**Background**

Panel builders run many two-wire circuits through control cabinets where rail length is short. They need a double-level screw terminal block: two separate feed-through connections in the rail space of one. It sells in large numbers against many rivals, so it must be cheap.

**Goals**
- Join two pairs of wires, insulated from each other, with all four screws reached from the front.
- Take copper wires of 0.5 to 4 mm², stripped 10 mm, with insulation up to 4 mm across. Entries pass gauge A3 (2.8 x 2.4 mm).
- Carry 24 A a level with at most 45 K rise, and 300 A for 1 s.
- Hold a 2.5 mm² wire against a 50 N pull.
- Snap onto the rail by hand with at most 50 N, stay put on an upright rail, and come off with a screwdriver.
- Let neighbouring blocks be bridged on either level, and give room for marker tags.

**Constraints**
- Pitch 5.1 mm, to suit our existing bridges, which are fixed by M2 screws.
- At most 80 mm long, 70 mm high and 15 g.
- Top-hat rails to EN 60715: 35 x 7.5 mm with 1 mm lips, and 35 x 15 mm with 1.5 mm lips.
- Tightening torque 0.4 to 0.6 N m, with a 0.6 x 3.5 mm blade.
- IEC 60947-7-1: 400 V, 6 kV impulse, pollution degree 3, so 5.5 mm clearance and 6.3 mm creepage.
- Finger-safe in a closed row; separate accessories may finish the row's ends. Insulation self-extinguishing to V-0.
- Indoor cabinets, air at -5 to 40 °C.
- 2,000,000 blocks a year.
- We have a toolroom, presses, moulding, machining, wire forming and automated assembly, with outside suppliers for castings, fasteners, springs, heat treatment and plating.

## Design

**What the brief comes down to**

The hard limit is 5.1 mm of width. A clamp for 4 mm² wire needs about 2.7 mm inside and metal on both sides. The load cases are:
- Clamping: 0.4 N m on an M2.5 screw gives F = T/(0.213 d) = 0.4/(0.213 x 0.0025), about 750 N. 0.6 N m gives about 1,130 N.
- Current: 24 A steady, 300 A for 1 s.
- Handling: spreading the feet over the rail, and a 50 N pull on a wire.

**Fitting two circuits into 5.1 mm**

1. **The circuits lie one above the other.** Side by side, two clamps 4.2 mm wide need 8.4 mm. On one level end to end, the inner wires would have to cross the outer clamps.

2. **The lower level is longer.** Its screws are 48 mm apart and the upper ones 15.4 mm, so a screwdriver reaches the lower screws past the upper tier. On the tighter side, the tier ends about 1.5 mm short of the lower screwdriver bore. The bars lie 24.3 mm apart in height, which puts the upper wire mouths just above the lower shoulders.

3. **One face of the housing is open.** A closed shell needs two walls: 4.2 + 2 x 0.6 = 5.4 mm, which is too wide. With one back wall, each block covers its neighbour's open face. The last block then needs an end plate.

**Gripping the wire without loading plastic**

4. **A rising yoke does the clamping.** A screw pressing straight on the wire would cut fine strands. Here the screw's tip bears on the current bar and the yoke climbs the thread, pulling the wire up against the bar. The force runs through screw, bar, wire and yoke only, so creep of the plastic cannot loosen it.

5. **The yoke is folded from 0.75 mm DC01 steel strip, then case-hardened and zinc plated.** It opens 3.3 mm and travels 3.16 mm, or seven turns of 0.45 mm. That leaves 0.14 mm, less than the 0.8 mm of a solid 0.5 mm² wire. Its ends overlap as a double roof with 3.3 pitches of metal; one layer would give 1.7. A tab below the floor closes the gap under the raised yoke, so a wire cannot slip beneath it.

6. **The screw is cold headed from 23MnB4, class 10.9.** Its 4 mm head sits under a 3.7 mm bore, which passes the blade but not the head. Turned back, the screw rises 0.5 mm to this shoulder and then drives the yoke down, so no return spring is needed. About 1.2 mm of screw stays in the yoke's thread.

**Carrying 24 A through a short link**

7. **The bars are 1 mm tinned copper.** They are 4.1 mm wide in the span and 2.5 mm in the yokes. The coined grooves leave 2.5 x 0.9 = 2.25 mm², so 10.7 A/mm². That is high for a busbar, but the link is short and the wire shares the current there. The lower bar loses about 0.13 W; brass would lose nearly four times that.

8. **The bar tips turn up at 45°.** They lead the wire under the bar and rest in slanted slots, which prop the bar's ends against the push of the screwdriver.

9. **Each bar has an M2 thread for a bridge.** A collar 0.6 mm high gives 1.6 mm of thread. The wall behind each bridging channel is scored to a 0.3 mm web, which pliers break out where a bridge must pass.

**Holding the rail with the housing itself**

10. **Both feet are sprung and moulded in one with the housing.** A separate foot and spring would add two pieces to each of 2,000,000 blocks. Each foot hangs on two waisted legs; the inner one thins to between 0.6 and 0.7 mm, which spreads the bending. A tongue between the legs stops overtravel.

11. **The slot is 1.55 mm high, for both lip thicknesses.** A wedge at each catch's root stays sprung by about 0.1 mm on a 1 mm lip. At an estimated 29 N/mm that is about 3 N a foot, against a weight of 0.12 N. On the narrowest rail, 34.7 mm, that spring is lost, so the wedge must be made taller.

**One moulding and ten metal pieces**

- **Housing:** injection moulded in PA6 V0, opening across the width, with a pin gate in the back. Draft is 0.5°. The back wall is mostly 0.8 mm at the cells and 0.6 mm behind the yokes. Slides form the wire funnels and upper bores. The lower bores are cored from front, back and front in turn, so they need no slides.
- **Bars:** stamped from strip, with collar, grooves and bends, then tapped and tinned.
- **Yokes:** stamped, folded round a mandrel and tapped through both roofs, then hardened and plated. All four are alike; the left-hand ones are turned half round.
- **Screws:** headed in two blows, slotted, thread rolled, hardened and plated.
- **Bought parts:** none from a catalogue in the block; a fastener supplier makes the screws to our drawing. Rail, end plates, bridges and markers are separate.

**Putting eleven pieces together**

1. Slip a yoke over each end of a bar, tab outward and down, lifting it over the upturned tip.
2. Run a screw into each yoke until it meets the bar.
3. Lay the housing with its open face up.
4. Press in the lower set, then the upper. Four lugs press the bars onto their seats by 0.1 mm, and a bead on each lug sinks in front of the bar's edge.
5. Open the clamps, test continuity and insulation, and pack. The housings must take up moisture before use, for the reason given under weak spots.

**Verdicts against the brief**

| Target | Verdict |
|---|---|
| Pitch 5.1 mm | Met: 5.1 mm wide |
| 80 x 70 mm, 15 g | Met: about 69.6 x 62.3 mm, 12 g |
| Screws reached from the front | Met, but upper wires pass in front of the lower screws, so the lower level is wired first |
| Wire and gauge A3 | Gauge met: throat 2.7 x 3.35 mm. A stranded 4 mm² wire can be 2.7 mm across, which leaves no play, so it is to be tested |
| 10 mm strip, 4 mm insulation | Met: shroud at least 4.05 mm across, covering about 2.3 mm of insulation |
| 45 K at 24 A | To be tested |
| 300 A for 1 s | To be tested; 133 A/mm² heats the copper by about 100 K |
| 50 N pull | Clamp: 2 x 0.2 x 750 = 300 N of friction, to be tested. Foot: missed if the pull slants off the rail |
| 0.4 to 0.6 N m, 3.5 mm blade | Blade fits; the yoke at 0.6 N m is to be tested |
| Clearance 5.5, creepage 6.3 mm, 6 kV | Met between the levels and to the rail, about 11.5 mm each; neighbouring lower screws, about 7 mm by estimate, and the 6 kV impulse are to be tested |
| Both rails | Fits both, but both are a miss: the catch reaches 1.1 - 0.05 - 0.1 = 0.95 mm behind 1 mm lips and about 0.6 mm behind 1.5 mm ones, and EN 60715 asks 1 mm; the hold there is to be tested |
| Snap on at 50 N, stay put, lever off | To be tested; about 30 N estimated on and off with the present feet. Missed on the narrowest rail, and when levered off dry |
| Bridges and markers | Two M2 threads and six marker grooves are there, but the break-outs start over 7 mm above the threads, so our bridges' fit is to be checked |
| Finger-safe | Met in a closed row; openings are under 5 mm wide, the test finger 12 mm. Broken-out channels are to be tested |
| V-0, -5 to 40 °C | V-0 grade chosen, but its rating at 0.6 mm and thinner is to be shown; heat and cold to be tested |
| 2,000,000 a year | Not shown: the processes suit it, but cavities and cycle times are to be worked out |
| Cheap | Not costed; the sum is due before release |

**Weak spots I accept, save the feet and the yoke**
- The yoke works hard: an estimated 1,000 to 1,100 MPa beside its windows at 0.4 N m, and half as much again at 0.6 N m, near the limit of the hardened case. Torque tests decide it before release; if it yields, the windows must narrow, and so must the low roof's tongue, which fills one of them.
- The legs strain by an estimated 5.3% when levered off. Moist polyamide bears about 6% for a moment; dry, it yields near 4%. A warm cabinet dries it, so before release the legs must be reshaped to strain less than 4%.
- A slanting pull of about 35 N on a lower wire can free the foot and uncover live metal, so wires need support in the duct. Before release the feet must be changed to hold the full 50 N, proved by pull tests, and must still snap on with at most 50 N.
- On 1.5 mm lips only about 0.6 mm of catch remains behind the lip. Before release each catch must grow by 1 - 0.6 = 0.4 mm, the tongue that stops the inner leg must stand back as far, and the legs must be changed to open that much further, as the present ones would strain by 5.3 x 1.5/1.1 = 7.2%. The model still has the present feet, catches, tongue and legs, with none of the changes that this list asks for before release.
- Insulation over 4 mm and large ferrule collars stay outside the funnel.
- The shoulder overlaps the screw head by only 0.15 mm a side. That suits opening the yoke, not forcing the screw.

design.py (build123d, millimetres) builds the pieces and their assembly, and ends with product, the parts list, where each made piece names the folder of its shop programs. Its other words: bodies: what moves as one, the first standing still; joins: how the copies of a body hold; joints: a tree, each at 0 in the pose drawn; stops: copies that meet at the end of a range; couples: gears, screws, belts and cables; order: each copy with the way it comes from, and how far; show: about six seconds of the product at work; stands: false if it is held, hung or bolted down; mounted: what a wall, door or bench holds; limbs: a latch, tab or flap that bends as part of its piece; yearly: how many are made in a year; spec: the ratings, loads, sizes and flows of such a product; tools: tool points with their payload.

FILE: design.py
"""Double-level screw terminal block for a 35 mm top-hat rail: 400 V, 24 A, 2.5 mm2."""
from math import cos, degrees, radians, sin, sqrt, tan

from build123d import *


# The block. y = 0 is its open face.
LENGTH, WIDTH = 69.5, 5.1
BACK = 5  # the back wall's outside and the mould's parting; rim and ribs stand on it
DEPTH, BAR_DEPTH, YOKE_DEPTH = 4.2, 4.3, 4.4  # of the cells, the bars' ways and the yoke pockets: the back wall is thick enough to fill
AXIS = 2.25  # middle plane of bars, yokes and screws
DRAFT = 0.5
LEAN, ROOF = 10, 15  # slopes of the end walls and of the tops
LOWER_Z, UPPER_Z = 21.6, 45.9  # undersides of the bars
LOWER_SPAN, UPPER_SPAN, UPPER_X = 48, 15.4, -2.2  # screw spacings, middle of the upper tier
# A clamp: x of its screw, z of its bar, and the way to its wire entry.
UL, UR = [(UPPER_X + side * UPPER_SPAN / 2, UPPER_Z, side) for side in (-1, 1)]
LL, LR = [(side * LOWER_SPAN / 2, LOWER_Z, side) for side in (-1, 1)]
CLAMPS = [UL, UR, LL, LR]

# Current bars
BAR_T, BAR_R, BAR_W = 1, 0.8, 4.1
NECK_W = 2.5  # the ends that pass through the yokes
GROOVE_W, GROOVE_DEPTH, GROOVE_PITCH = 0.4, 0.1, 0.9  # coined across each end's underside and each yoke's floor to grip the wire
GROOVES = [GROOVE_PITCH * (n - 1.5) for n in range(4)]
TIP_AT, TIP_L, TIP_ANGLE = 3.5, 2.1, 45  # upturned tips, outboard of the screws
UPPER_WIDE, LOWER_WIDE = 6.5, 40.6  # lengths at full width
DIP_FROM, DIP_TO, DIP_RISE = 8.7, 19.6, 45
UPPER_BRIDGE, LOWER_BRIDGE, COLLAR_D, COLLAR_H = 1.1, 15, 2.65, 0.6  # collars for screw bridges, as high as the hole's metal gives
BRIDGE_THREAD = 2  # M2
LUG_X, LUG_SPAN, PILOT_SPAN, PILOT_D = -5.25, 16, 10, 1.1  # lugs and small holes of the lower bar
UPPER_NOTCHES = [(-1.65, 1.3, 1)]  # in the front edge: x, width, depth
LOWER_NOTCHES = [(LUG_X + side * LUG_SPAN / 2, 1.8, 0.7) for side in (-1, 1)]  # cut right through

# Screw, M2.5
THREAD, PITCH, THREAD_L = 2.5, 0.45, 6
POINT = 0.25  # chamfer of the flat tip
SHANK_D, SCREW_L = 2.2, 6.7  # the rolled thread ends short of the head
HEAD_D, HEAD_H, HEAD_R = 4, 1.5, 0.1
SLOT_W, SLOT_H = 0.7, 0.8  # as ISO 1207, for a 0.6 x 3.5 blade of ISO 2380

# Yoke, about its screw, with z = 0 at the bar's underside
YOKE_T, YOKE_R, YOKE_W, YOKE_L = 0.75, 0.4, 4.2, 5.4
OPENING = 3.3  # from the open floor up to the bar
SIDE_PLAY = (YOKE_W - NECK_W) / 2 - YOKE_T
STROKE = OPENING - YOKE_R + sqrt(YOKE_R**2 - (YOKE_R - SIDE_PLAY) ** 2)  # until the floor's bends meet the bar's edges
ROOF_GAP = 0.03
LOW_ROOF = BAR_T + 0.2  # undersides of the two roofs
TOP_ROOF = LOW_ROOF + YOKE_T + ROOF_GAP
FLOOR_IN, FLOOR_OUT, CHAMFER_Z, TAPER_Z = -1.8, 2.25, -2.4, -0.5  # the sides narrow to the floor
ROOF_END, COIN = 1.3, 0.2  # the low roof's end is coined to the top bend's inside, and bears there on both sides of the window
TONGUE_W = 2.1  # it locates the low roof in the tall side
LOCK_W, LOCK_Z, RELIEF_W, RELIEF_Z, WINDOW_TURN = 2.3, 1.05, 1.7, 0.3, 35  # windows at the top bends; they stop short of the thread
TAB_U, TAB_TOP, TAB_Z, TAB_W, TAB_NECK, TAB_R = 3.6, -4.75, -6.85, 3.2, 1.9, 0.3  # guard tab
SERRATIONS = [u + GROOVE_PITCH / 2 for u in GROOVES]  # the floor's ribs face the bar's grooves

# Rail foot: EN 60715 top-hat rail, 35 x 7.5 with lips 1 thick, or 35 x 15 with lips 1.5 thick
RAIL_X, RAIL_Z, RAIL_RECESS, RAIL_SLOT, CATCH = 0.8, 6.7, 35.1, 1.55, 1.1
WEDGE_W, WEDGE_H = 0.5, 0.75  # at the root of the flat catch: it presses a thin lip onto the base, so that the block stays put
LEG, OUTER_LEG, LEG_TOP, FOOT_Y, STEP_Z = 1.1, 1.35, 12.2, 1.1, 8.7  # the legs at their roots
WAIST, WAIST_R = 0.3, 12  # each flank of a leg is hollow, which spreads its bending
OVERTRAVEL = 1.1  # from the inner leg's root to the tongue that stops it
LEFT, RIGHT = (RAIL_X, 0, -1), (RAIL_X, 0, 1)

# Housing, at each clamp
GUIDE, LEAD_IN = YOKE_L / 2 + 0.2, 0.45
POCKET_IN, POCKET_OUT, BAR_GAP = -3.75, 3.85, BAR_T + 0.4
LIP_FROM, LIP_TO, LIP_GAP = 6.55, 7.35, THREAD + 0.2  # lips that guide the screw under its head
CHAMBER_W, CHAMBER_TOP, BORE_D, BORE_TOP = 4.6, 11.25, 3.7, 17  # the bore passes the blade, but not the head
HEAD_STOP, STOP_Y = BAR_T + SCREW_L + HEAD_H + 0.5, 1.4  # a shoulder deep in the chamber keeps a loosened screw in its yoke's thread
TOWER_STEPS, SHUT_OFF = (12.75, 14.3), 3  # a lower bore is cored from front, back and front in turn; the cores meet at this angle
SOCKET, SOCKET_D, LOWER_SOCKET_D = (5.8, -6), 2.3, 2  # for the end plate's pins
# Wire funnel, as rows of u, bottom, top, front, back; its throat passes gauge A3 of IEC 60947-1 under a roof that lies above the bar's face
FUNNEL = [(3.5, -3.25, 0.1, 0.9, 3.6), (4.3, -3.3, 0.15, 0.85, 3.65), (5, -3.7, 0.25, 0.75, 4), (5.7, -4.1, 0.95, 0.72, 4.3), (10, -6.2, 5, 0.67, 4.35)]
# It shrouds insulation to 4 across, as rows of u and diameter; the side walls are this thin only beside the wire
SHROUD, SHROUD_AT = [(5, 2.6), (5.9, 4.05), (10, 4.15)], (2.47, -1.2)
LUG_W, LUG_H, LUG_U, LUG_GRIP = 1, 2.6, -3.7, 0.1
BEAD_H, BEAD_L = 0.25, 0.45  # under each lug's nose
RING_D, RING_HOLE, RING_Y, RING_Z = 4.2, 2.5, 3, (35.4, 38.8)
GATE, GATE_D, GATE_SINK, DIMPLE, GATE_BOSS = (RAIL_X, 17.5), 1.2, 0.4, (2.5, 1.2), (3, 2.3)  # the two cones by their radii
RIB_W, PAD_D, FIELD_SINK = 1.5, 5.2, 0.1  # on the back
SCORE, SCORE_ANGLE = 0.5, 30  # depth and flanks of the groove round each break-out wall
SET_BACK = 0.2  # of the ridges in the marker grooves


def at(clamp, points):
    """Corners (u outward, v up, and a radius if rounded) about a clamp or foot, as x and z of the block."""
    x, z, side = clamp
    return [(x + side * u, z + v, *r) for u, v, *r in points]


def wall(v, *r):
    return (8.8 + v * tan(radians(LEAN)), v, *r)


def top(u, *r):
    return (u, 15.35 - u * tan(radians(ROOF)), *r)


def box(u0, u1, v0, v1, *r):
    return [(u0, v0, *r), (u1, v0, *r), (u1, v1, *r), (u0, v1, *r)]


def flank(a, b, way):
    """One side of a waisted leg, from corner a to corner b; the leg lies outward (way 1) or inward (-1) of it."""
    return [a, ((a[0] + b[0]) / 2 + way * WAIST, (a[1] + b[1]) / 2, WAIST_R), b]


# Outline: marker grooves, feet, and the break-out walls behind the bridging channels
SHOULDER = [top(2.5, 0.2), (2.55, 14.2), (3.15, 14.05, 0.2), (3.2, 13), (2.6, 12.6, 0.3), (2.6, 12.1, 0.3), (4.15, 11.7), (4.4, 12.9, 1), (4.9, 13.6, 0.2),
            (6.1, 13.3, 0.2), (6.2, 12.5, 1), (6, 11.2), (7.45, 10.8, 0.3), (7.75, 11.3, 0.2), (7.35, 11.9, 0.2), (7.9, 12.7, 0.2), (8.55, 12.6), (8.8, 13), wall(12.4, 1.4)]
END_WALL = [wall(10.65, 0.2), (9.8, 10.5, 0.3), (9.2, 11.1, 0.3), (8.6, 10.85, 0.3), (8.4, 9.5), (9.5, 9.3, 1), (10.3, 8.9, 0.2), (10.1, 7.7, 0.2), (9.3, 7.5, 1),
            (8.15, 7.6), (7.9, 6.2, 0.3), (8.35, 5.85, 0.3), (8.9, 6.25, 0.2), wall(5.8, 0.2)]
TOP_RIDGE, END_RIDGE = [(3.6, 11.9), (6.7, 11.1), (6.9, 14), (3.9, 14.4)], [(8.2, 7.2), (8.55, 9.9), (11, 9.6), (11, 7.1)]
LEG_IN, LEG_OUT, CATCH_Z = RAIL_RECESS / 2, RAIL_RECESS / 2 + LEG, RAIL_Z - RAIL_SLOT
LATCH = [(14.1, 7.05), (14.5, RAIL_Z), (16.1, RAIL_Z, 0.5), (16.1, LEG_TOP, 0.35), *flank((LEG_IN - 0.2, LEG_TOP, 0.9), (LEG_IN, CATCH_Z + WEDGE_H, 1.5), 1),
         (LEG_IN - WEDGE_W, CATCH_Z), (LEG_IN - CATCH, CATCH_Z), (16.8, 2.8, 4), (18.2, 0, 1), (19.4, 0, 2)]
LEFT_FOOT = [(31.3, 2.35, 2), (31.4, 5.6, 0.8), (28.8, 4.7, 1), (28.1, 3.2, 0.2), *flank((25.45 + OUTER_LEG, 3.6, 0.7), (27.3 + OUTER_LEG, 11, 1), -1), (30.2, 11),
             (32.2, 11.5, 0.6), (32.2, 12.7, 0.6), (31.4, 12.8), (31.4, 13.6)]
RIGHT_FOOT = [(27.6, 2, 1.8), (27.7, 5, 0.6), (26.4, 4.95, 0.3), (26, 3.3, 0.2), *flank((23.1 + OUTER_LEG, 3.6, 0.7), (24.9 + OUTER_LEG, 11.4, 1), -1), (28.2, 11.4, 0.6),
              (28.2, 12.8, 0.6), (27.5, 12.8), (27.5, 13.6)]
TOWER_IN, END_FOOT = -4.1, -8
HEIGHT = UPPER_Z + top(TOWER_IN)[1]
OUTLINE = [*at(RIGHT, LATCH + RIGHT_FOOT), *at(LR, [wall(END_FOOT, 2.2), *(SHOULDER + END_WALL)[::-1], top(-8.6, 1.5), (-9.6, 12)]),
           *at(UR, [wall(-11.9), *SHOULDER[::-1], top(TOWER_IN)]), (-3.6, HEIGHT, 1.5), (-3.6, 57.9),
           *at(UL, [(TOWER_IN, 12), top(TOWER_IN), *SHOULDER, wall(-7.2)]), *at(LL, [*SHOULDER, *END_WALL, wall(END_FOOT, 0.7)]),
           *at(LEFT, (LATCH + LEFT_FOOT)[::-1])]
TONGUE = [(LEG_OUT + OVERTRAVEL, 5.35, 0.4), (20.1, LEG_TOP, 0.5), *flank((LEG_OUT - 0.05, LEG_TOP, 0.9), (LEG_OUT, 4.6, 0.9), -1)]
FOOT_WINDOWS = [at(LEFT, TONGUE + [*flank((25.45, 3.5, 0.9), (27.3, 11, 0.8), 1), (25.35, 11, 0.3), (22.7, 4.95, 0.5)]),
                at(LEFT, [(21.1, 11.35, 0.4), (24.3, 11.35, 0.5), (22.5, 6.6, 0.6), (21.1, 6.8, 0.6)]),
                at(RIGHT, TONGUE + [*flank((23.15, 3.8, 0.9), (25.05, 12, 0.8), 1), (23.3, 12, 0.4), (22.2, 5.1, 0.5)])]
HOOK_WEBS = [at(LEFT, [(27.7, 3), (28.1, 5.25), (30.5, 5.25), (30.5, 3)]), at(RIGHT, [(25.4, 3), (25.7, 4.9), (27, 4.9), (27, 3)])]  # keep the screwdriver in the hooks
# The feet lie behind the open face; the base and the tongues' tips come up to it.
BAY_END, BAY_FLOOR, TROUGH_Z = 24.8, 12.85, 13.1
FOOT_RECESS = [(-33, -1), (33, -1), (33, 10.5), (28.2, 10.5), (27.4, 12.1), (BAY_END, 12.1, 0.4), (BAY_END, TROUGH_Z), (-BAY_END, TROUGH_Z),
               (-BAY_END, 12.1, 0.4), (-29.9, 12.1), (-30.4, 10.5), (-33, 10.5)]
FLUSH = [at(RIGHT, box(-16.5, 16.5, 6.2, STEP_Z)), at(LEFT, [(19.3, STEP_Z), (25, STEP_Z), (22.9, 4.6), (19.3, 5.1)]),
         at(RIGHT, [(19.3, STEP_Z), (23.4, STEP_Z), (22.5, 4.7), (19.3, 5.1)])]

# Pockets
UPPER_FLOOR = [(POCKET_IN, TAB_Z), (POCKET_OUT, TAB_Z)]
LOWER_FLOOR = [(POCKET_IN, -4.5), (1, -4.5), (1.9, -5.4), (1.9, TAB_Z), (POCKET_OUT, TAB_Z)]
TIP_SLOT = [(POCKET_OUT, 0.15), (5.5, 1.8), (4.65, 2.6)]  # its lower side props the bar's tip against the screwdriver's push
YOKE_WAY = [(3.3, 1.25), (GUIDE, 1.25), (GUIDE, LIP_FROM), (-GUIDE, LIP_FROM), (-GUIDE, BAR_GAP), (POCKET_IN, BAR_GAP)]
SHOULDER_CELL = [(6, 2.9, 0.5), (3.9, 4.8, 0.5), (3.9, 7.25, 0.3), (3.4, 7.75, 0.3), (3.4, 10.85, 0.6)]
UPPER_CELL = SHOULDER_CELL + [(8.1, 9.55, 0.5), (8.6, 10.45, 0.4), (9.6, 10.25, 0.5), (8.8, 5.7, 0.5)]
LOWER_CELL = SHOULDER_CELL + [(7.45, 9.75, 0.5), (6.8, 5.5, 0.3), (7.8, 4.7, 0.4)]
TOWER_SIDE = [(TOWER_IN, 18), (TOWER_IN, 15.45), (-2.9, 15.15), (-2.9, 12.3), (-3.35, 12.3), (-3.35, 7.6), (TOWER_IN, 6.85), (TOWER_IN, 4), (-2.5, 4), (-2.5, 0)]
SPINE_L, SPINE_R, POST_L, POST_R, CELL_END, CELL_R = -6.1, -5.05, -16.6, -15.5, -20, 0.6  # upright ribs between the levels
RIB_END, DECK_FROM, DECK_TO, SHELF_FROM, SHELF_TO, CELL_TOP, STUB_TOP = 23.1, 26.55, 27.6, 32.9, 33.95, 38, 39.05  # level ribs
BAY_TOP, BAY_STEP, BASE_IN, BASE_TOP, BASE_PAD = 20.45, 16, 15.25, 8.05, 1.05
TROUGH_L, TROUGH_R, TROUGH_FLOOR = 12, 16.2, 13.9


def inside_wall(z, r=CELL_R):
    """A corner on the inside of the upper tier's right wall."""
    return (UR[0] + wall(z - UPPER_Z)[0] - 1.05, z, r)


UPPER_CHANNEL = at(UL, TOWER_SIDE) + at(UR, TOWER_SIDE[::-1])
TOWER_CELL = [(POST_L, CELL_TOP, CELL_R), (POST_L, DECK_TO, CELL_R), (CELL_END, DECK_TO, CELL_R), *at(LL, [(-4, 7.35), (-3.4, 7.35), (-3.4, 11.3), (-2.95, 11.3), (-2.95, 15.15, 0.4)])]
SQUARE_CELL = box(POST_R, SPINE_L, DECK_TO, CELL_TOP, CELL_R)
FLAT_CELL = [(SPINE_R, DECK_TO, CELL_R), inside_wall(DECK_TO), inside_wall(SHELF_FROM), (SPINE_R, SHELF_FROM, CELL_R)]
RING_CELL = [(SPINE_R, SHELF_TO, CELL_R), inside_wall(SHELF_TO), inside_wall(CELL_TOP), (0, CELL_TOP), (0, STUB_TOP), (0.75, STUB_TOP, 0.5), (0.75, UPPER_Z + 0.5),
             (-3.25, UPPER_Z + 0.5), (-3.25, 44.85), (SPINE_R, 44.85), (SPINE_R, STUB_TOP, 0.5), (-4.35, STUB_TOP), (-4.35, CELL_TOP), (SPINE_R, CELL_TOP, 0.5)]
TROUGH = [(6.4, LOWER_Z), (TROUGH_L, 20.6, CELL_R), (TROUGH_L, TROUGH_FLOOR, CELL_R), (TROUGH_R, TROUGH_FLOOR, CELL_R), (TROUGH_R, 18.7, 0.5), (17.1, 19.5, 0.5), (19.4, 19.1)]
LOWER_CHANNEL = at(LR, [(-4.6, -0.7), (-4.1, 0), (-3.5, 0), (-3.5, BAR_GAP), (-3.85, BAR_GAP), (-3.85, 3.95, 0.2), (-4.75, 3.95, 0.2), (-5.15, BAR_GAP), (-6.2, BAR_GAP), (-5.75, 3.85),
                        (-3.85, 5.75), (-3.85, 7.6), (-3.35, 7.6), (-3.35, 12.3), (-2.8, 12.3), (-2.8, 15.2), (-3.75, 15.45), (-3.2, 18.5)]) + at(UR, [wall(-5.8), wall(RIB_END - UPPER_Z, 0.3)])
BAR_WAY = [inside_wall(RIB_END, 0.3), inside_wall(DECK_FROM), (SPINE_R, DECK_FROM, CELL_R), (SPINE_R, RIB_END, 0.3), (SPINE_L, RIB_END, 0.3), (SPINE_L, DECK_FROM, CELL_R),
           (CELL_END, DECK_FROM, CELL_R), *at(LL, [(-4, BAR_GAP), (-3.5, BAR_GAP), (-3.5, 0)])]
BAY = [(-19, BAY_TOP, CELL_R), (5.4, BAY_TOP), (TROUGH_L - 1, 19.45, CELL_R), (TROUGH_L - 1, TROUGH_Z),
       *at(RIGHT, [(BASE_IN, TROUGH_Z), (BASE_IN, BASE_TOP, 0.5), (BASE_PAD, BASE_TOP), (BASE_PAD, BASE_TOP + 0.2)]),
       *at(LEFT, [(BASE_PAD, BASE_TOP + 0.2), (BASE_PAD, BASE_TOP), (BASE_IN, BASE_TOP, 0.5), (BASE_IN, BAY_FLOOR)]), (-BAY_END, BAY_FLOOR), (-BAY_END, BAY_STEP, 0.5), (-19, BAY_STEP, 0.5)]
END_CELL = [(TROUGH_R + 1, BAY_FLOOR), (TROUGH_R + 1, 18.45, 0.5), (19.15, 18.1, 0.5), (19.15, BAY_STEP, 0.5), (BAY_END, BAY_STEP, 0.5), (BAY_END, BAY_FLOOR)]
LOWER_WAY = TROUGH + LOWER_CHANNEL + BAR_WAY
CELLS = [UPPER_CHANNEL, TOWER_CELL, SQUARE_CELL, FLAT_CELL, RING_CELL, LOWER_WAY, BAY, END_CELL]
BAR_BANDS = [(UPPER_CHANNEL, box(-9, 5, UPPER_Z - 1, UPPER_Z + 2)), (LOWER_WAY, box(-22, 22, LOWER_Z - 3, LOWER_Z + 2.6))]  # where these two are cut to BAR_DEPTH
TOWER_BACK, TOWER_BACK_Y = box(TOWER_IN, -2.7, 6.85, 15.5), 3  # the recess in each upper tower's side ends here
CHANNEL_MARGINS = [[(10, RIB_END), (11.1, RIB_END), (12.9, 33.3), (11.8, 33.3)], [(18.3, 25.8), (19.3, 25.8), (20.5, 27.3), (21.4, 36.9), (20.3, 37.2)]]
BAY_LUG, BAY_LUG_W, BAY_LUG_SPAN = [(FOOT_Y, 12.8), (BACK, 12.7), (BACK, 14.8), (FOOT_Y, 13.5)], 1.5, 16.6

# Back: a rim round a sunk panel, and round the walls that pliers break out to let a bridge through
BREAK_OUTS = [box(-3.9, 1.4, 54.2, 63), [(12.5, 31.4), (13, 29.9), (18.9, 28.9), (20.8, 40), (14, 40)]]
LOWER_PANEL = [(5.9, -7.2), (8.1, 5), (7.2, 5.4), (8, 10.15), (4.4, 11.1), (2.5, 11.1), (1.9, 12.9), (-2.2, 13.5)]
UPPER_PANEL = [(8.3, 5.6), (7.9, 10.1), (0.75, 12), (0.75, 6.6), (-0.75, 6.6), (-0.75, 14.1), (-2.6, 14.55)]
BACK_PANELS = [
    [*at(LR, LOWER_PANEL), (19.9, 27.25), (16.7, 27.8), (15.9, 23), (14.4, 23.2), (15.2, 28.1), (10.8, 28.8), (10.6, 32.3), *at(UR, UPPER_PANEL), (2.9, 52.75, 1.2),
     (-0.55, 52.75), (-0.55, 47.8), (-2.05, 47.8), (-2.05, 52.75), (-5.2, 52.75), (-7.3, 54.9), *at(UL, [*UPPER_PANEL[::-1], (5.8, -8.3)]), (-20.6, 36.4), (-20.6, 33.2),
     (-21.8, 33.2), *at(LL, LOWER_PANEL[::-1])],
    *BREAK_OUTS, box(-36, 36, -1, 12.7)]
BACK_RIBS = [box(u - RIB_W / 2, u + RIB_W / 2, -4.6, 6.5) for u in (-2.05, 2.05)]
LABEL_FIELD = [(-21.1, 24.4), (10.5, 24.4), (10.5, 32), (2.5, 32), (2.5, 45.3), (-6.9, 45.3), (-6.9, 32), (-21.1, 32)]
TOWER_FIELD, TOWER_SINK = box(-2.1, 2.1, 10, 11.9), 0.25  # behind each lower screw
STUB_RIB, UPPER_PAD = box(-RIB_W / 2, RIB_W / 2, 6.6, 8.9), (7.7, 8.2)


def shape(points):
    """A flat face inside these corners."""
    with BuildSketch() as sketch:
        with BuildLine():
            FilletPolyline([p[:2] for p in points], radius=[sum(p[2:]) for p in points], close=True)
        make_face()
    face = sketch.face()
    return face if face.normal_at().Z > 0 else -face


def across(y):
    return Plane.XZ.offset(-y)


def prism(points, front, back, angle=DRAFT, true_at=BACK):
    """A core from y = front to back that narrows to the back; with a negative angle, a body that widens."""
    with BuildPart() as part:
        with BuildSketch(across(front)):
            add(shape(points))
        extrude(amount=front - back)
        draft(part.faces().filter_by(Plane.XZ, reverse=True), across(true_at), -angle)
    return part.part


def lug(x, width, points):
    """A lug on the back wall, from its corners in y and z."""
    with BuildPart() as part:
        with BuildSketch(Plane.YZ.offset(x)):
            add(shape(points))
        extrude(amount=width / 2, both=True)
        draft(part.faces().filter_by(Axis.X), across(BACK), DRAFT)
    return part.part


def bar_lug(x, z, edge):
    """Presses a bar onto its seat. The nose has a lead-in, and a bead that sinks before the bar's edge.
    The lug's top slopes more than the bead's back, so it gains room in the core as fast as the bead lifts it at ejection."""
    z += BAR_T - LUG_GRIP
    nose = edge - BEAD_L - 0.4
    return lug(x, LUG_W, [(BACK, z), (edge, z), (edge - BEAD_L, z - BEAD_H), (nose, z + 0.2), (nose, z + 0.5), (2.2, z + 1.9, 3), (BACK, z + LUG_H)])


def funnel(clamp):
    x, z, side = clamp
    with BuildPart() as part:
        for u, low, high, front, back in FUNNEL:
            with BuildSketch(Plane.YZ.offset(x + side * u)):
                add(shape(box(front, back, z + low, z + high)))
        loft(ruled=True)
        for u, diameter in SHROUD:
            with BuildSketch(Plane.YZ.offset(x + side * u)):
                with Locations((SHROUD_AT[0], z + SHROUD_AT[1])):
                    Circle(diameter / 2)
        loft(ruled=True)
    return part.part


def bore(clamp, high=BORE_TOP):
    """Screwdriver bore of an upper clamp."""
    x, z, _ = clamp
    with BuildPart() as part:
        with BuildSketch(Plane.XY.offset(z + CHAMBER_TOP - 0.1)):
            with Locations((x, AXIS)):
                Circle(BORE_D / 2)
        extrude(amount=high - CHAMBER_TOP + 0.1)
    return part.part


def half_bore(clamp, width, low, high, way):
    """A round-ended slot about a screw, open to the front (way -1) or to the back (1)."""
    x, z, _ = clamp
    with BuildPart() as part:
        with BuildSketch(Plane.XY.offset(z + low)):
            with Locations((x, AXIS + way * 1.5)):
                SlotCenterToCenter(3, width, rotation=90)
        extrude(amount=high - low)
    return part.part


def bore_step(clamp, low, high, way):
    """One of the three cores of a lower bore."""
    return half_bore(clamp, BORE_D, low - 1, high + 1, way) & prism(at(clamp, box(-BORE_D, BORE_D, low, high)), -1, WIDTH, -way * SHUT_OFF, AXIS)


def score(points):
    """The groove along which a break-out wall tears."""
    root = BACK - SCORE
    return prism(points, root, BACK, -SCORE_ANGLE) - prism(points, root, BACK, SCORE_ANGLE, root - SCORE - 0.2)


def back_hollows():
    """What is sunk into the back: the gate's dimple, three fields and two scores."""
    return [gate_cone(BACK, DIMPLE), prism(LABEL_FIELD, BACK - FIELD_SINK, BACK, -DRAFT),
            *[prism(at(c, TOWER_FIELD), BACK - TOWER_SINK, BACK, -DRAFT) for c in (LL, LR)], *map(score, BREAK_OUTS)]


def gate_cone(y, radii):
    return Pos(GATE[0], y, GATE[1]) * Rot(X=90) * Solid.make_cone(*radii, GATE_SINK)


def clamp_room(clamp):
    """All that is hollow about one clamp."""
    x, z, _ = clamp
    upper = z == UPPER_Z
    floor, cell = (UPPER_FLOOR, UPPER_CELL) if upper else (LOWER_FLOOR, LOWER_CELL)
    sill, inner, roof = floor[0][1], POCKET_IN + LEAD_IN, LIP_FROM - LEAD_IN
    mouth = [(inner, sill), *floor[1:], *TIP_SLOT, (GUIDE, 0.85), (GUIDE, roof), (-GUIDE, roof), (-GUIDE, 0.5), (inner, 0.5)]
    with BuildPart() as room:
        # Yoke pocket with its lead-in and a guide rib, wire funnel, shoulder cell
        add([prism(at(clamp, floor + TIP_SLOT + YOKE_WAY), 0, YOKE_DEPTH), prism(at(clamp, mouth), 0, LEAD_IN, 45, LEAD_IN)])
        add(prism(at(clamp, box(POCKET_IN - 1, -GUIDE, sill - 1, -0.2)), DEPTH - 0.8, BACK, -DRAFT), mode=Mode.SUBTRACT)
        add([funnel(clamp), prism(at(clamp, cell), 0, DEPTH)])

        # Head chamber with its shoulder, and the gap between the lips with its lead-in
        add([prism(at(clamp, box(-CHAMBER_W / 2, CHAMBER_W / 2, LIP_TO, high)), 0, deep) for high, deep in ((CHAMBER_TOP, STOP_Y), (HEAD_STOP, YOKE_DEPTH))])
        add([half_bore(clamp, BORE_D, HEAD_STOP, CHAMBER_TOP, -1), half_bore(clamp, LIP_GAP, LIP_FROM, LIP_TO, -1)])
        with BuildSketch(Plane.XY.offset(z + LIP_FROM)):
            with Locations((x, 0)):
                Trapezoid(CHAMBER_W, 1.5, 45, align=(Align.CENTER, Align.MIN))
        extrude(amount=LIP_TO - LIP_FROM)

        # Screwdriver bore, socket, and the room before the ridges
        add(bore(clamp) if upper else [bore_step(clamp, HEAD_STOP + 1, TOWER_STEPS[0], -1), bore_step(clamp, *TOWER_STEPS, 1), bore_step(clamp, TOWER_STEPS[1], BORE_TOP, -1)])
        with BuildSketch(across(0)):
            with Locations(at(clamp, [SOCKET])):
                Circle(SOCKET_D / 2 if upper else LOWER_SOCKET_D / 2)
        extrude(amount=-DEPTH, taper=DRAFT)
        if not upper:
            with BuildSketch(across(0)):
                with Locations(at(clamp, [SOCKET])):
                    Circle(SOCKET_D / 2)
            extrude(amount=-LEAD_IN, taper=30)
        add([prism(at(clamp, ridge), 0, SET_BACK) for ridge in ([TOP_RIDGE] if upper else [TOP_RIDGE, END_RIDGE])])
    return room.part


def make_housing():
    rings = [(UPPER_X, z) for z in RING_Z]
    with BuildPart() as housing:
        add(prism(OUTLINE, 0, BACK, -DRAFT))
        outline = housing.faces().sort_by(Axis.Y)[-1]

        # The back: hollows, rim, ribs and pads
        add(back_hollows(), mode=Mode.SUBTRACT)
        with BuildSketch(across(BACK)):
            rim = add(across(BACK).to_local_coords(outline))
            add([shape(panel) for panel in BACK_PANELS], mode=Mode.SUBTRACT)
            add([shape(at(c, rib)) for c in CLAMPS for rib in BACK_RIBS] + [shape(at(c, STUB_RIB)) for c in (LL, LR)])
            with Locations([at(c, [SOCKET])[0] for c in CLAMPS] + [at(c, [UPPER_PAD])[0] for c in (UL, UR)]):
                Circle(PAD_D / 2)
            add(rim, mode=Mode.INTERSECT)
        extrude(amount=BACK - WIDTH)
        with BuildSketch(across(WIDTH)):
            with Locations(GATE):
                Circle(GATE_D / 2)
        extrude(amount=WIDTH - DEPTH)

        # Feet, cells, channels and clamps
        add(prism(FOOT_RECESS, 0, FOOT_Y) - [prism(flush, 0, FOOT_Y, -DRAFT) for flush in FLUSH], mode=Mode.SUBTRACT)
        add([prism(window, 0, BACK) for window in FOOT_WINDOWS] + [prism(cell, 0, DEPTH) for cell in CELLS], mode=Mode.SUBTRACT)
        add([prism(cell, 0, BAR_DEPTH) & prism(band, 0, BAR_DEPTH) for cell, band in BAR_BANDS], mode=Mode.SUBTRACT)
        add([prism(at(c, TOWER_BACK), TOWER_BACK_Y, BACK, -DRAFT) for c in (UL, UR)] + [prism(web, DEPTH, BACK, -DRAFT) for web in HOOK_WEBS])
        add([clamp_room(clamp) for clamp in CLAMPS], mode=Mode.SUBTRACT)

        # What stands on the back wall: lugs, margins, the boss behind the gate, and the rings
        add([*[bar_lug(x + side * LUG_U, z, AXIS - NECK_W / 2) for x, z, side in (UL, UR)],
             *[bar_lug(x, LOWER_Z, AXIS - BAR_W / 2 + deep) for x, _, deep in LOWER_NOTCHES],
             *[lug(RAIL_X + side * BAY_LUG_SPAN / 2, BAY_LUG_W, BAY_LUG) for side in (-1, 1)],
             *[prism(margin, DEPTH - 0.2, BAR_DEPTH, -DRAFT) for margin in CHANNEL_MARGINS], gate_cone(DEPTH, GATE_BOSS)])
        with BuildSketch(across(RING_Y)):
            with Locations(rings):
                Circle(RING_D / 2)
        extrude(amount=RING_Y - DEPTH)
        with BuildSketch(across(RING_Y)):
            with Locations(rings):
                Circle(RING_HOLE / 2)
        extrude(amount=RING_Y - WIDTH, mode=Mode.SUBTRACT)
    return housing.part


def bar_path(span, dip=()):
    """Corners of a bar's middle line, from tip to tip."""
    u, v = span / 2 + TIP_AT, BAR_T / 2
    tip_u, tip_v = u + TIP_L * cos(radians(TIP_ANGLE)), v + TIP_L * sin(radians(TIP_ANGLE))
    return [(-tip_u, tip_v), (-u, v), *dip, (u, v), (tip_u, tip_v)]


DIP = (DIP_TO - DIP_FROM) / (1 / tan(radians(LEAN)) + 1 / tan(radians(DIP_RISE)))
UPPER_PATH = bar_path(UPPER_SPAN)
LOWER_PATH = bar_path(LOWER_SPAN, [(DIP_FROM, BAR_T / 2), (DIP_TO - DIP / tan(radians(DIP_RISE)), BAR_T / 2 - DIP), (DIP_TO, BAR_T / 2)])
UPPER_SEAT = Plane(Pos(UPPER_BRIDGE, 0, BAR_T / 2))
LOWER_SEAT = Plane(Pos(LOWER_BRIDGE, 0, BAR_T / 2 - (LOWER_BRIDGE - DIP_FROM) * tan(radians(LEAN))) * Rot(Y=LEAN))
PILOTS = [LUG_X + side * PILOT_SPAN / 2 for side in (-1, 1)]


def grooves(span):
    return [side * span / 2 + u for side in (-1, 1) for u in GROOVES]


def bar(path, span, wide, notches, collar):
    """A current bar; collar is the plane of its middle line at the bridge thread."""
    with BuildPart() as part:
        with BuildSketch(Plane.XZ):
            with BuildLine():
                FilletPolyline(path, radius=BAR_R + BAR_T / 2)
            trace(line_width=BAR_T)
        extrude(amount=BAR_W / 2, both=True)
        with BuildSketch():
            Rectangle(wide, BAR_W)
            Rectangle(LENGTH, NECK_W)
            for x, width, deep in notches:
                with Locations((x, -BAR_W / 2)):
                    Rectangle(width, 2 * deep, mode=Mode.SUBTRACT)
        extrude(amount=5, both=True, mode=Mode.INTERSECT)
        with BuildSketch(collar):
            Circle(COLLAR_D / 2)
        extrude(amount=-BAR_T / 2 - COLLAR_H)
        with Locations(collar):
            Hole(BRIDGE_THREAD / 2)
        with Locations([(x, 0) for x in grooves(span)]):
            Box(GROOVE_W, NECK_W, 2 * GROOVE_DEPTH, mode=Mode.SUBTRACT)
    return part.part


def make_upper_bar():
    return bar(UPPER_PATH, UPPER_SPAN, UPPER_WIDE, UPPER_NOTCHES, UPPER_SEAT)


def make_lower_bar():
    with BuildPart() as part:
        add(bar(LOWER_PATH, LOWER_SPAN, LOWER_WIDE, LOWER_NOTCHES, LOWER_SEAT))
        with Locations([(x, 0) for x in PILOTS]):
            Hole(PILOT_D / 2)
    return part.part


def make_yoke():
    """One strip folded into a box with a double roof."""
    half, mid, bend = YOKE_W / 2, (YOKE_W - YOKE_T) / 2, YOKE_R + YOKE_T
    floor, low, high = -OPENING - YOKE_T / 2, LOW_ROOF + YOKE_T / 2, TOP_ROOF + YOKE_T / 2
    with BuildPart() as yoke:
        with BuildSketch(Plane.YZ):
            with BuildLine():
                FilletPolyline((0, low), (mid, low), (mid, floor), (-mid, floor), (-mid, high), (half, high), radius=YOKE_R + YOKE_T / 2)
            trace(line_width=YOKE_T)
        extrude(amount=YOKE_L / 2, both=True)

        # The floor is serrated, and the sides narrow to it
        with Locations([(x, 0, -OPENING) for x in SERRATIONS]):
            Box(GROOVE_W, YOKE_W - 2 * bend, 2 * GROOVE_DEPTH, mode=Mode.SUBTRACT)
        with BuildSketch(Plane.XZ):
            for end, foot, z in ((-YOKE_L / 2, FLOOR_IN, CHAMFER_Z), (YOKE_L / 2, FLOOR_OUT, TAPER_Z)):
                add(shape([(end, z), (foot, YOKE_R - OPENING), (foot, floor - YOKE_T), (end, floor - YOKE_T)]))
        extrude(amount=half, both=True, mode=Mode.SUBTRACT)

        # Windows in the top bends, the low roof's coined end, and its tongue
        for side, width, sill, roof in ((-1, LOCK_W, LOCK_Z, TOP_ROOF), (1, RELIEF_W, RELIEF_Z, LOW_ROOF)):
            y, z, turn = side * (half - bend), roof - YOKE_R, radians(WINDOW_TURN)
            u, v = y + side * (bend + 0.1) * cos(turn), z + (bend + 0.1) * sin(turn)
            with BuildSketch(Plane.YZ):
                add(shape([(y, sill), (y, z), (u, v), (side * YOKE_W, v), (side * YOKE_W, sill)]))
            extrude(amount=width / 2, both=True, mode=Mode.SUBTRACT)
        with BuildSketch(Plane.YZ):
            add(shape([(0, LOW_ROOF), (-ROOF_END, LOW_ROOF), (-ROOF_END, LOW_ROOF + YOKE_T, YOKE_R - 0.05), (0, LOW_ROOF + YOKE_T)]))
        extrude(amount=YOKE_L / 2, both=True)
        with BuildSketch(Plane.XY.offset(LOW_ROOF)):
            Rectangle(TONGUE_W, half, align=(Align.CENTER, Align.MAX))
        extrude(amount=YOKE_T - COIN)

        # Guard tab
        with BuildSketch(Plane.XZ):
            with BuildLine():
                FilletPolyline((FLOOR_OUT, floor), (TAB_U - YOKE_T / 2, floor), (TAB_U - YOKE_T / 2, TAB_Z), radius=YOKE_R + YOKE_T / 2)
            trace(line_width=YOKE_T)
        extrude(amount=TAB_NECK / 2, both=True)
        with BuildSketch(Plane.YZ.offset(TAB_U)):
            add(shape(box(-TAB_W / 2, TAB_W / 2, TAB_Z, TAB_TOP, TAB_R)))
        extrude(amount=-YOKE_T)

        # M2.5 through both roofs: the low one carries the load and springs the top one up, which locks the screw
        with BuildSketch():
            Circle(THREAD / 2)
        extrude(amount=TOP_ROOF + YOKE_T, mode=Mode.SUBTRACT)
    return yoke.part


def make_screw():
    """Slotted cheese head screw, standing on its tip."""
    r, head, crown = THREAD / 2, HEAD_D / 2, SCREW_L + HEAD_H
    with BuildPart() as screw:
        with BuildSketch(Plane.XZ):
            add(shape([(0, 0), (r - POINT, 0), (r, POINT), (r, THREAD_L), (SHANK_D / 2, THREAD_L), (SHANK_D / 2, SCREW_L, 0.1), (head, SCREW_L, HEAD_R), (head, crown, HEAD_R), (0, crown)]))
        revolve(axis=Axis.Z)
        with Locations((0, 0, crown)):
            Box(HEAD_D, SLOT_W, 2 * SLOT_H, mode=Mode.SUBTRACT)
    return screw.part


if __name__ == "__main__":
    yoke, screw = make_yoke(), make_screw()
    assembly = Compound(children=[
        Location() * make_housing(),  # Housing-1
        Location((UPPER_X, AXIS, UPPER_Z)) * make_upper_bar(),  # Upper bar-1
        Location((0, AXIS, LOWER_Z)) * make_lower_bar(),  # Lower bar-1
        *[Location((x, AXIS, z), (0, 0, 90 - 90 * side)) * yoke for x, z, side in CLAMPS],  # Yoke
        *[Location((x, AXIS, z + BAR_T), (0, 0, 90)) * screw for x, z, _ in CLAMPS],  # Screw
    ])

TURNS = STROKE / PITCH * 360
NUMBERED = list(enumerate(CLAMPS, 1))
BARS = {UPPER_Z: "Upper bar-1", LOWER_Z: "Lower bar-1"}
# A foot hangs on two legs that bend in an S, so it swings about a point near where their lines meet, far below it.
FEET, LEG_MIDDLE, FOOT_PIVOT = {"left foot": -1, "right foot": 1}, 8.4, (LEG_IN + LEG / 2, -38)
SPREAD = degrees(CATCH / (CATCH_Z - FOOT_PIVOT[1]))  # until the catch clears the rail's lip


def level(name, z):
    """Yokes go over the bar's tips, screws into the yokes, and the set into the housing."""
    clamps = [(n, side) for n, (_, height, side) in NUMBERED if height == z]
    steps = [{"put": [BARS[z]]}, *[{"put": [f"Yoke-{n}"], "path": [[0, 0, 2], [side * 10, 0, 0]]} for n, side in clamps],
             {"put": [f"Screw-{n}" for n, _ in clamps], "from": [0, 0, 1], "travel": 5}]
    return [{"group": name, "steps": steps}, {"put": [f"@{name}"], "from": [0, -1, 0], "travel": 8}]


product = {
    "name": "Double-level screw terminal block",
    "yearly": 2000000,
    "pieces": {
        "Housing": {"folder": "housing", "material": "PA6 V0", "finish": "#b4b5ad plastic"},
        "Upper bar": {"folder": "upper_bar", "material": "copper ETP", "finish": "tin"},
        "Lower bar": {"folder": "lower_bar", "material": "copper ETP", "finish": "tin"},
        "Yoke": {"folder": "yoke", "material": "steel DC01", "finish": "zinc steel",
                 "threads": [{"male": False, "d": THREAD, "pitch": PITCH, "from": [0, 0, LOW_ROOF], "to": [0, 0, TOP_ROOF + YOKE_T]}]},
        "Screw": {"folder": "screw", "material": "bolt steel 23MnB4", "finish": "zinc steel",
                  "threads": [{"male": True, "d": THREAD, "pitch": PITCH, "from": [0, 0, 0], "to": [0, 0, THREAD_L]}]},
    },
    "bodies": {"frame": ["Housing-1", *BARS.values()], **{f"{piece.lower()} {n}": [f"{piece}-{n}"] for piece in ("Screw", "Yoke") for n, _ in NUMBERED}},
    "joins": [[copy, "Housing-1", "press"] for copy in BARS.values()],
    # A screw has no bearing: it stands in its yoke's thread, bears on the bar to clamp, and rises 0.5 against the chamber's shoulder to open
    "joints": [joint for n, (x, z, _) in NUMBERED for joint in (
        {"name": f"turn {n}", "type": "hinge", "on": "frame", "moves": f"screw {n}", "at": [x, AXIS, z + BAR_T + SCREW_L], "axis": [0, 0, -1], "range": [0, TURNS]},
        {"name": f"clamp {n}", "type": "slide", "on": "frame", "moves": f"yoke {n}", "at": [x, AXIS, z], "axis": [0, 0, 1], "range": [0, STROKE]})],
    "couples": [{"follows": f"clamp {n}", "drive": f"turn {n}", "ratio": PITCH / 360, "between": [f"Yoke-{n}", f"Screw-{n}"]} for n, _ in NUMBERED],
    "stops": [{"joint": f"clamp {n}", "at": end, "between": [f"Yoke-{n}", other]} for n, (_, z, _) in NUMBERED for end, other in ((0, "Housing-1"), (STROKE, BARS[z]))],
    "limbs": [{"name": name, "of": "Housing-1", "box": [[RAIL_X + min(side * 16.2, side * 32), 0, 0], [RAIL_X + max(side * 16.2, side * 32), WIDTH, LEG_MIDDLE]],
               "at": [RAIL_X + side * FOOT_PIVOT[0], AXIS, FOOT_PIVOT[1]], "axis": [0, side, 0], "range": [0, SPREAD]} for name, side in FEET.items()],
    "order": [{"put": ["Housing-1"]}, *level("lower level", LOWER_Z), *level("upper level", UPPER_Z)],
    "show": [{"move": {"turn 3": TURNS, "turn 4": TURNS}, "seconds": 2}, {"move": {"turn 1": TURNS, "turn 2": TURNS}, "seconds": 2},
             {"move": {f"turn {n}": 0 for n, _ in NUMBERED}, "seconds": 2}],
    "stands": False,
    "mounted": ["Housing-1"],
    "spec": {"size": [LENGTH, WIDTH, HEIGHT], "grams": 12, "volts": 400, "amps": 24, "hz": 50, "ka": 0.3, "bil_kv": 6, "watts_lost": 1.5,  # ka for 1 s; the loss is the most allowed
             "mates": [["Housing-1", "DIN foot"], *[[copy, f"M{BRIDGE_THREAD}"] for copy in BARS.values()]],
             "work": [{"drive": f"turn {n}", "by": "hand", "out": f"clamp {n}", "travel": STROKE, "newtons": 750} for n, _ in NUMBERED],  # at the rated 0.4 N m
             "loads": [{"joint": f"turn {n}", "newton_metres": 0.6} for n, _ in NUMBERED],  # the most allowed
             "swap": {"pull": [0, 0, 1], "grip": "Housing-1", "release": "right foot", "live": False, "tools": True}},  # either foot frees it, and it tilts off
}
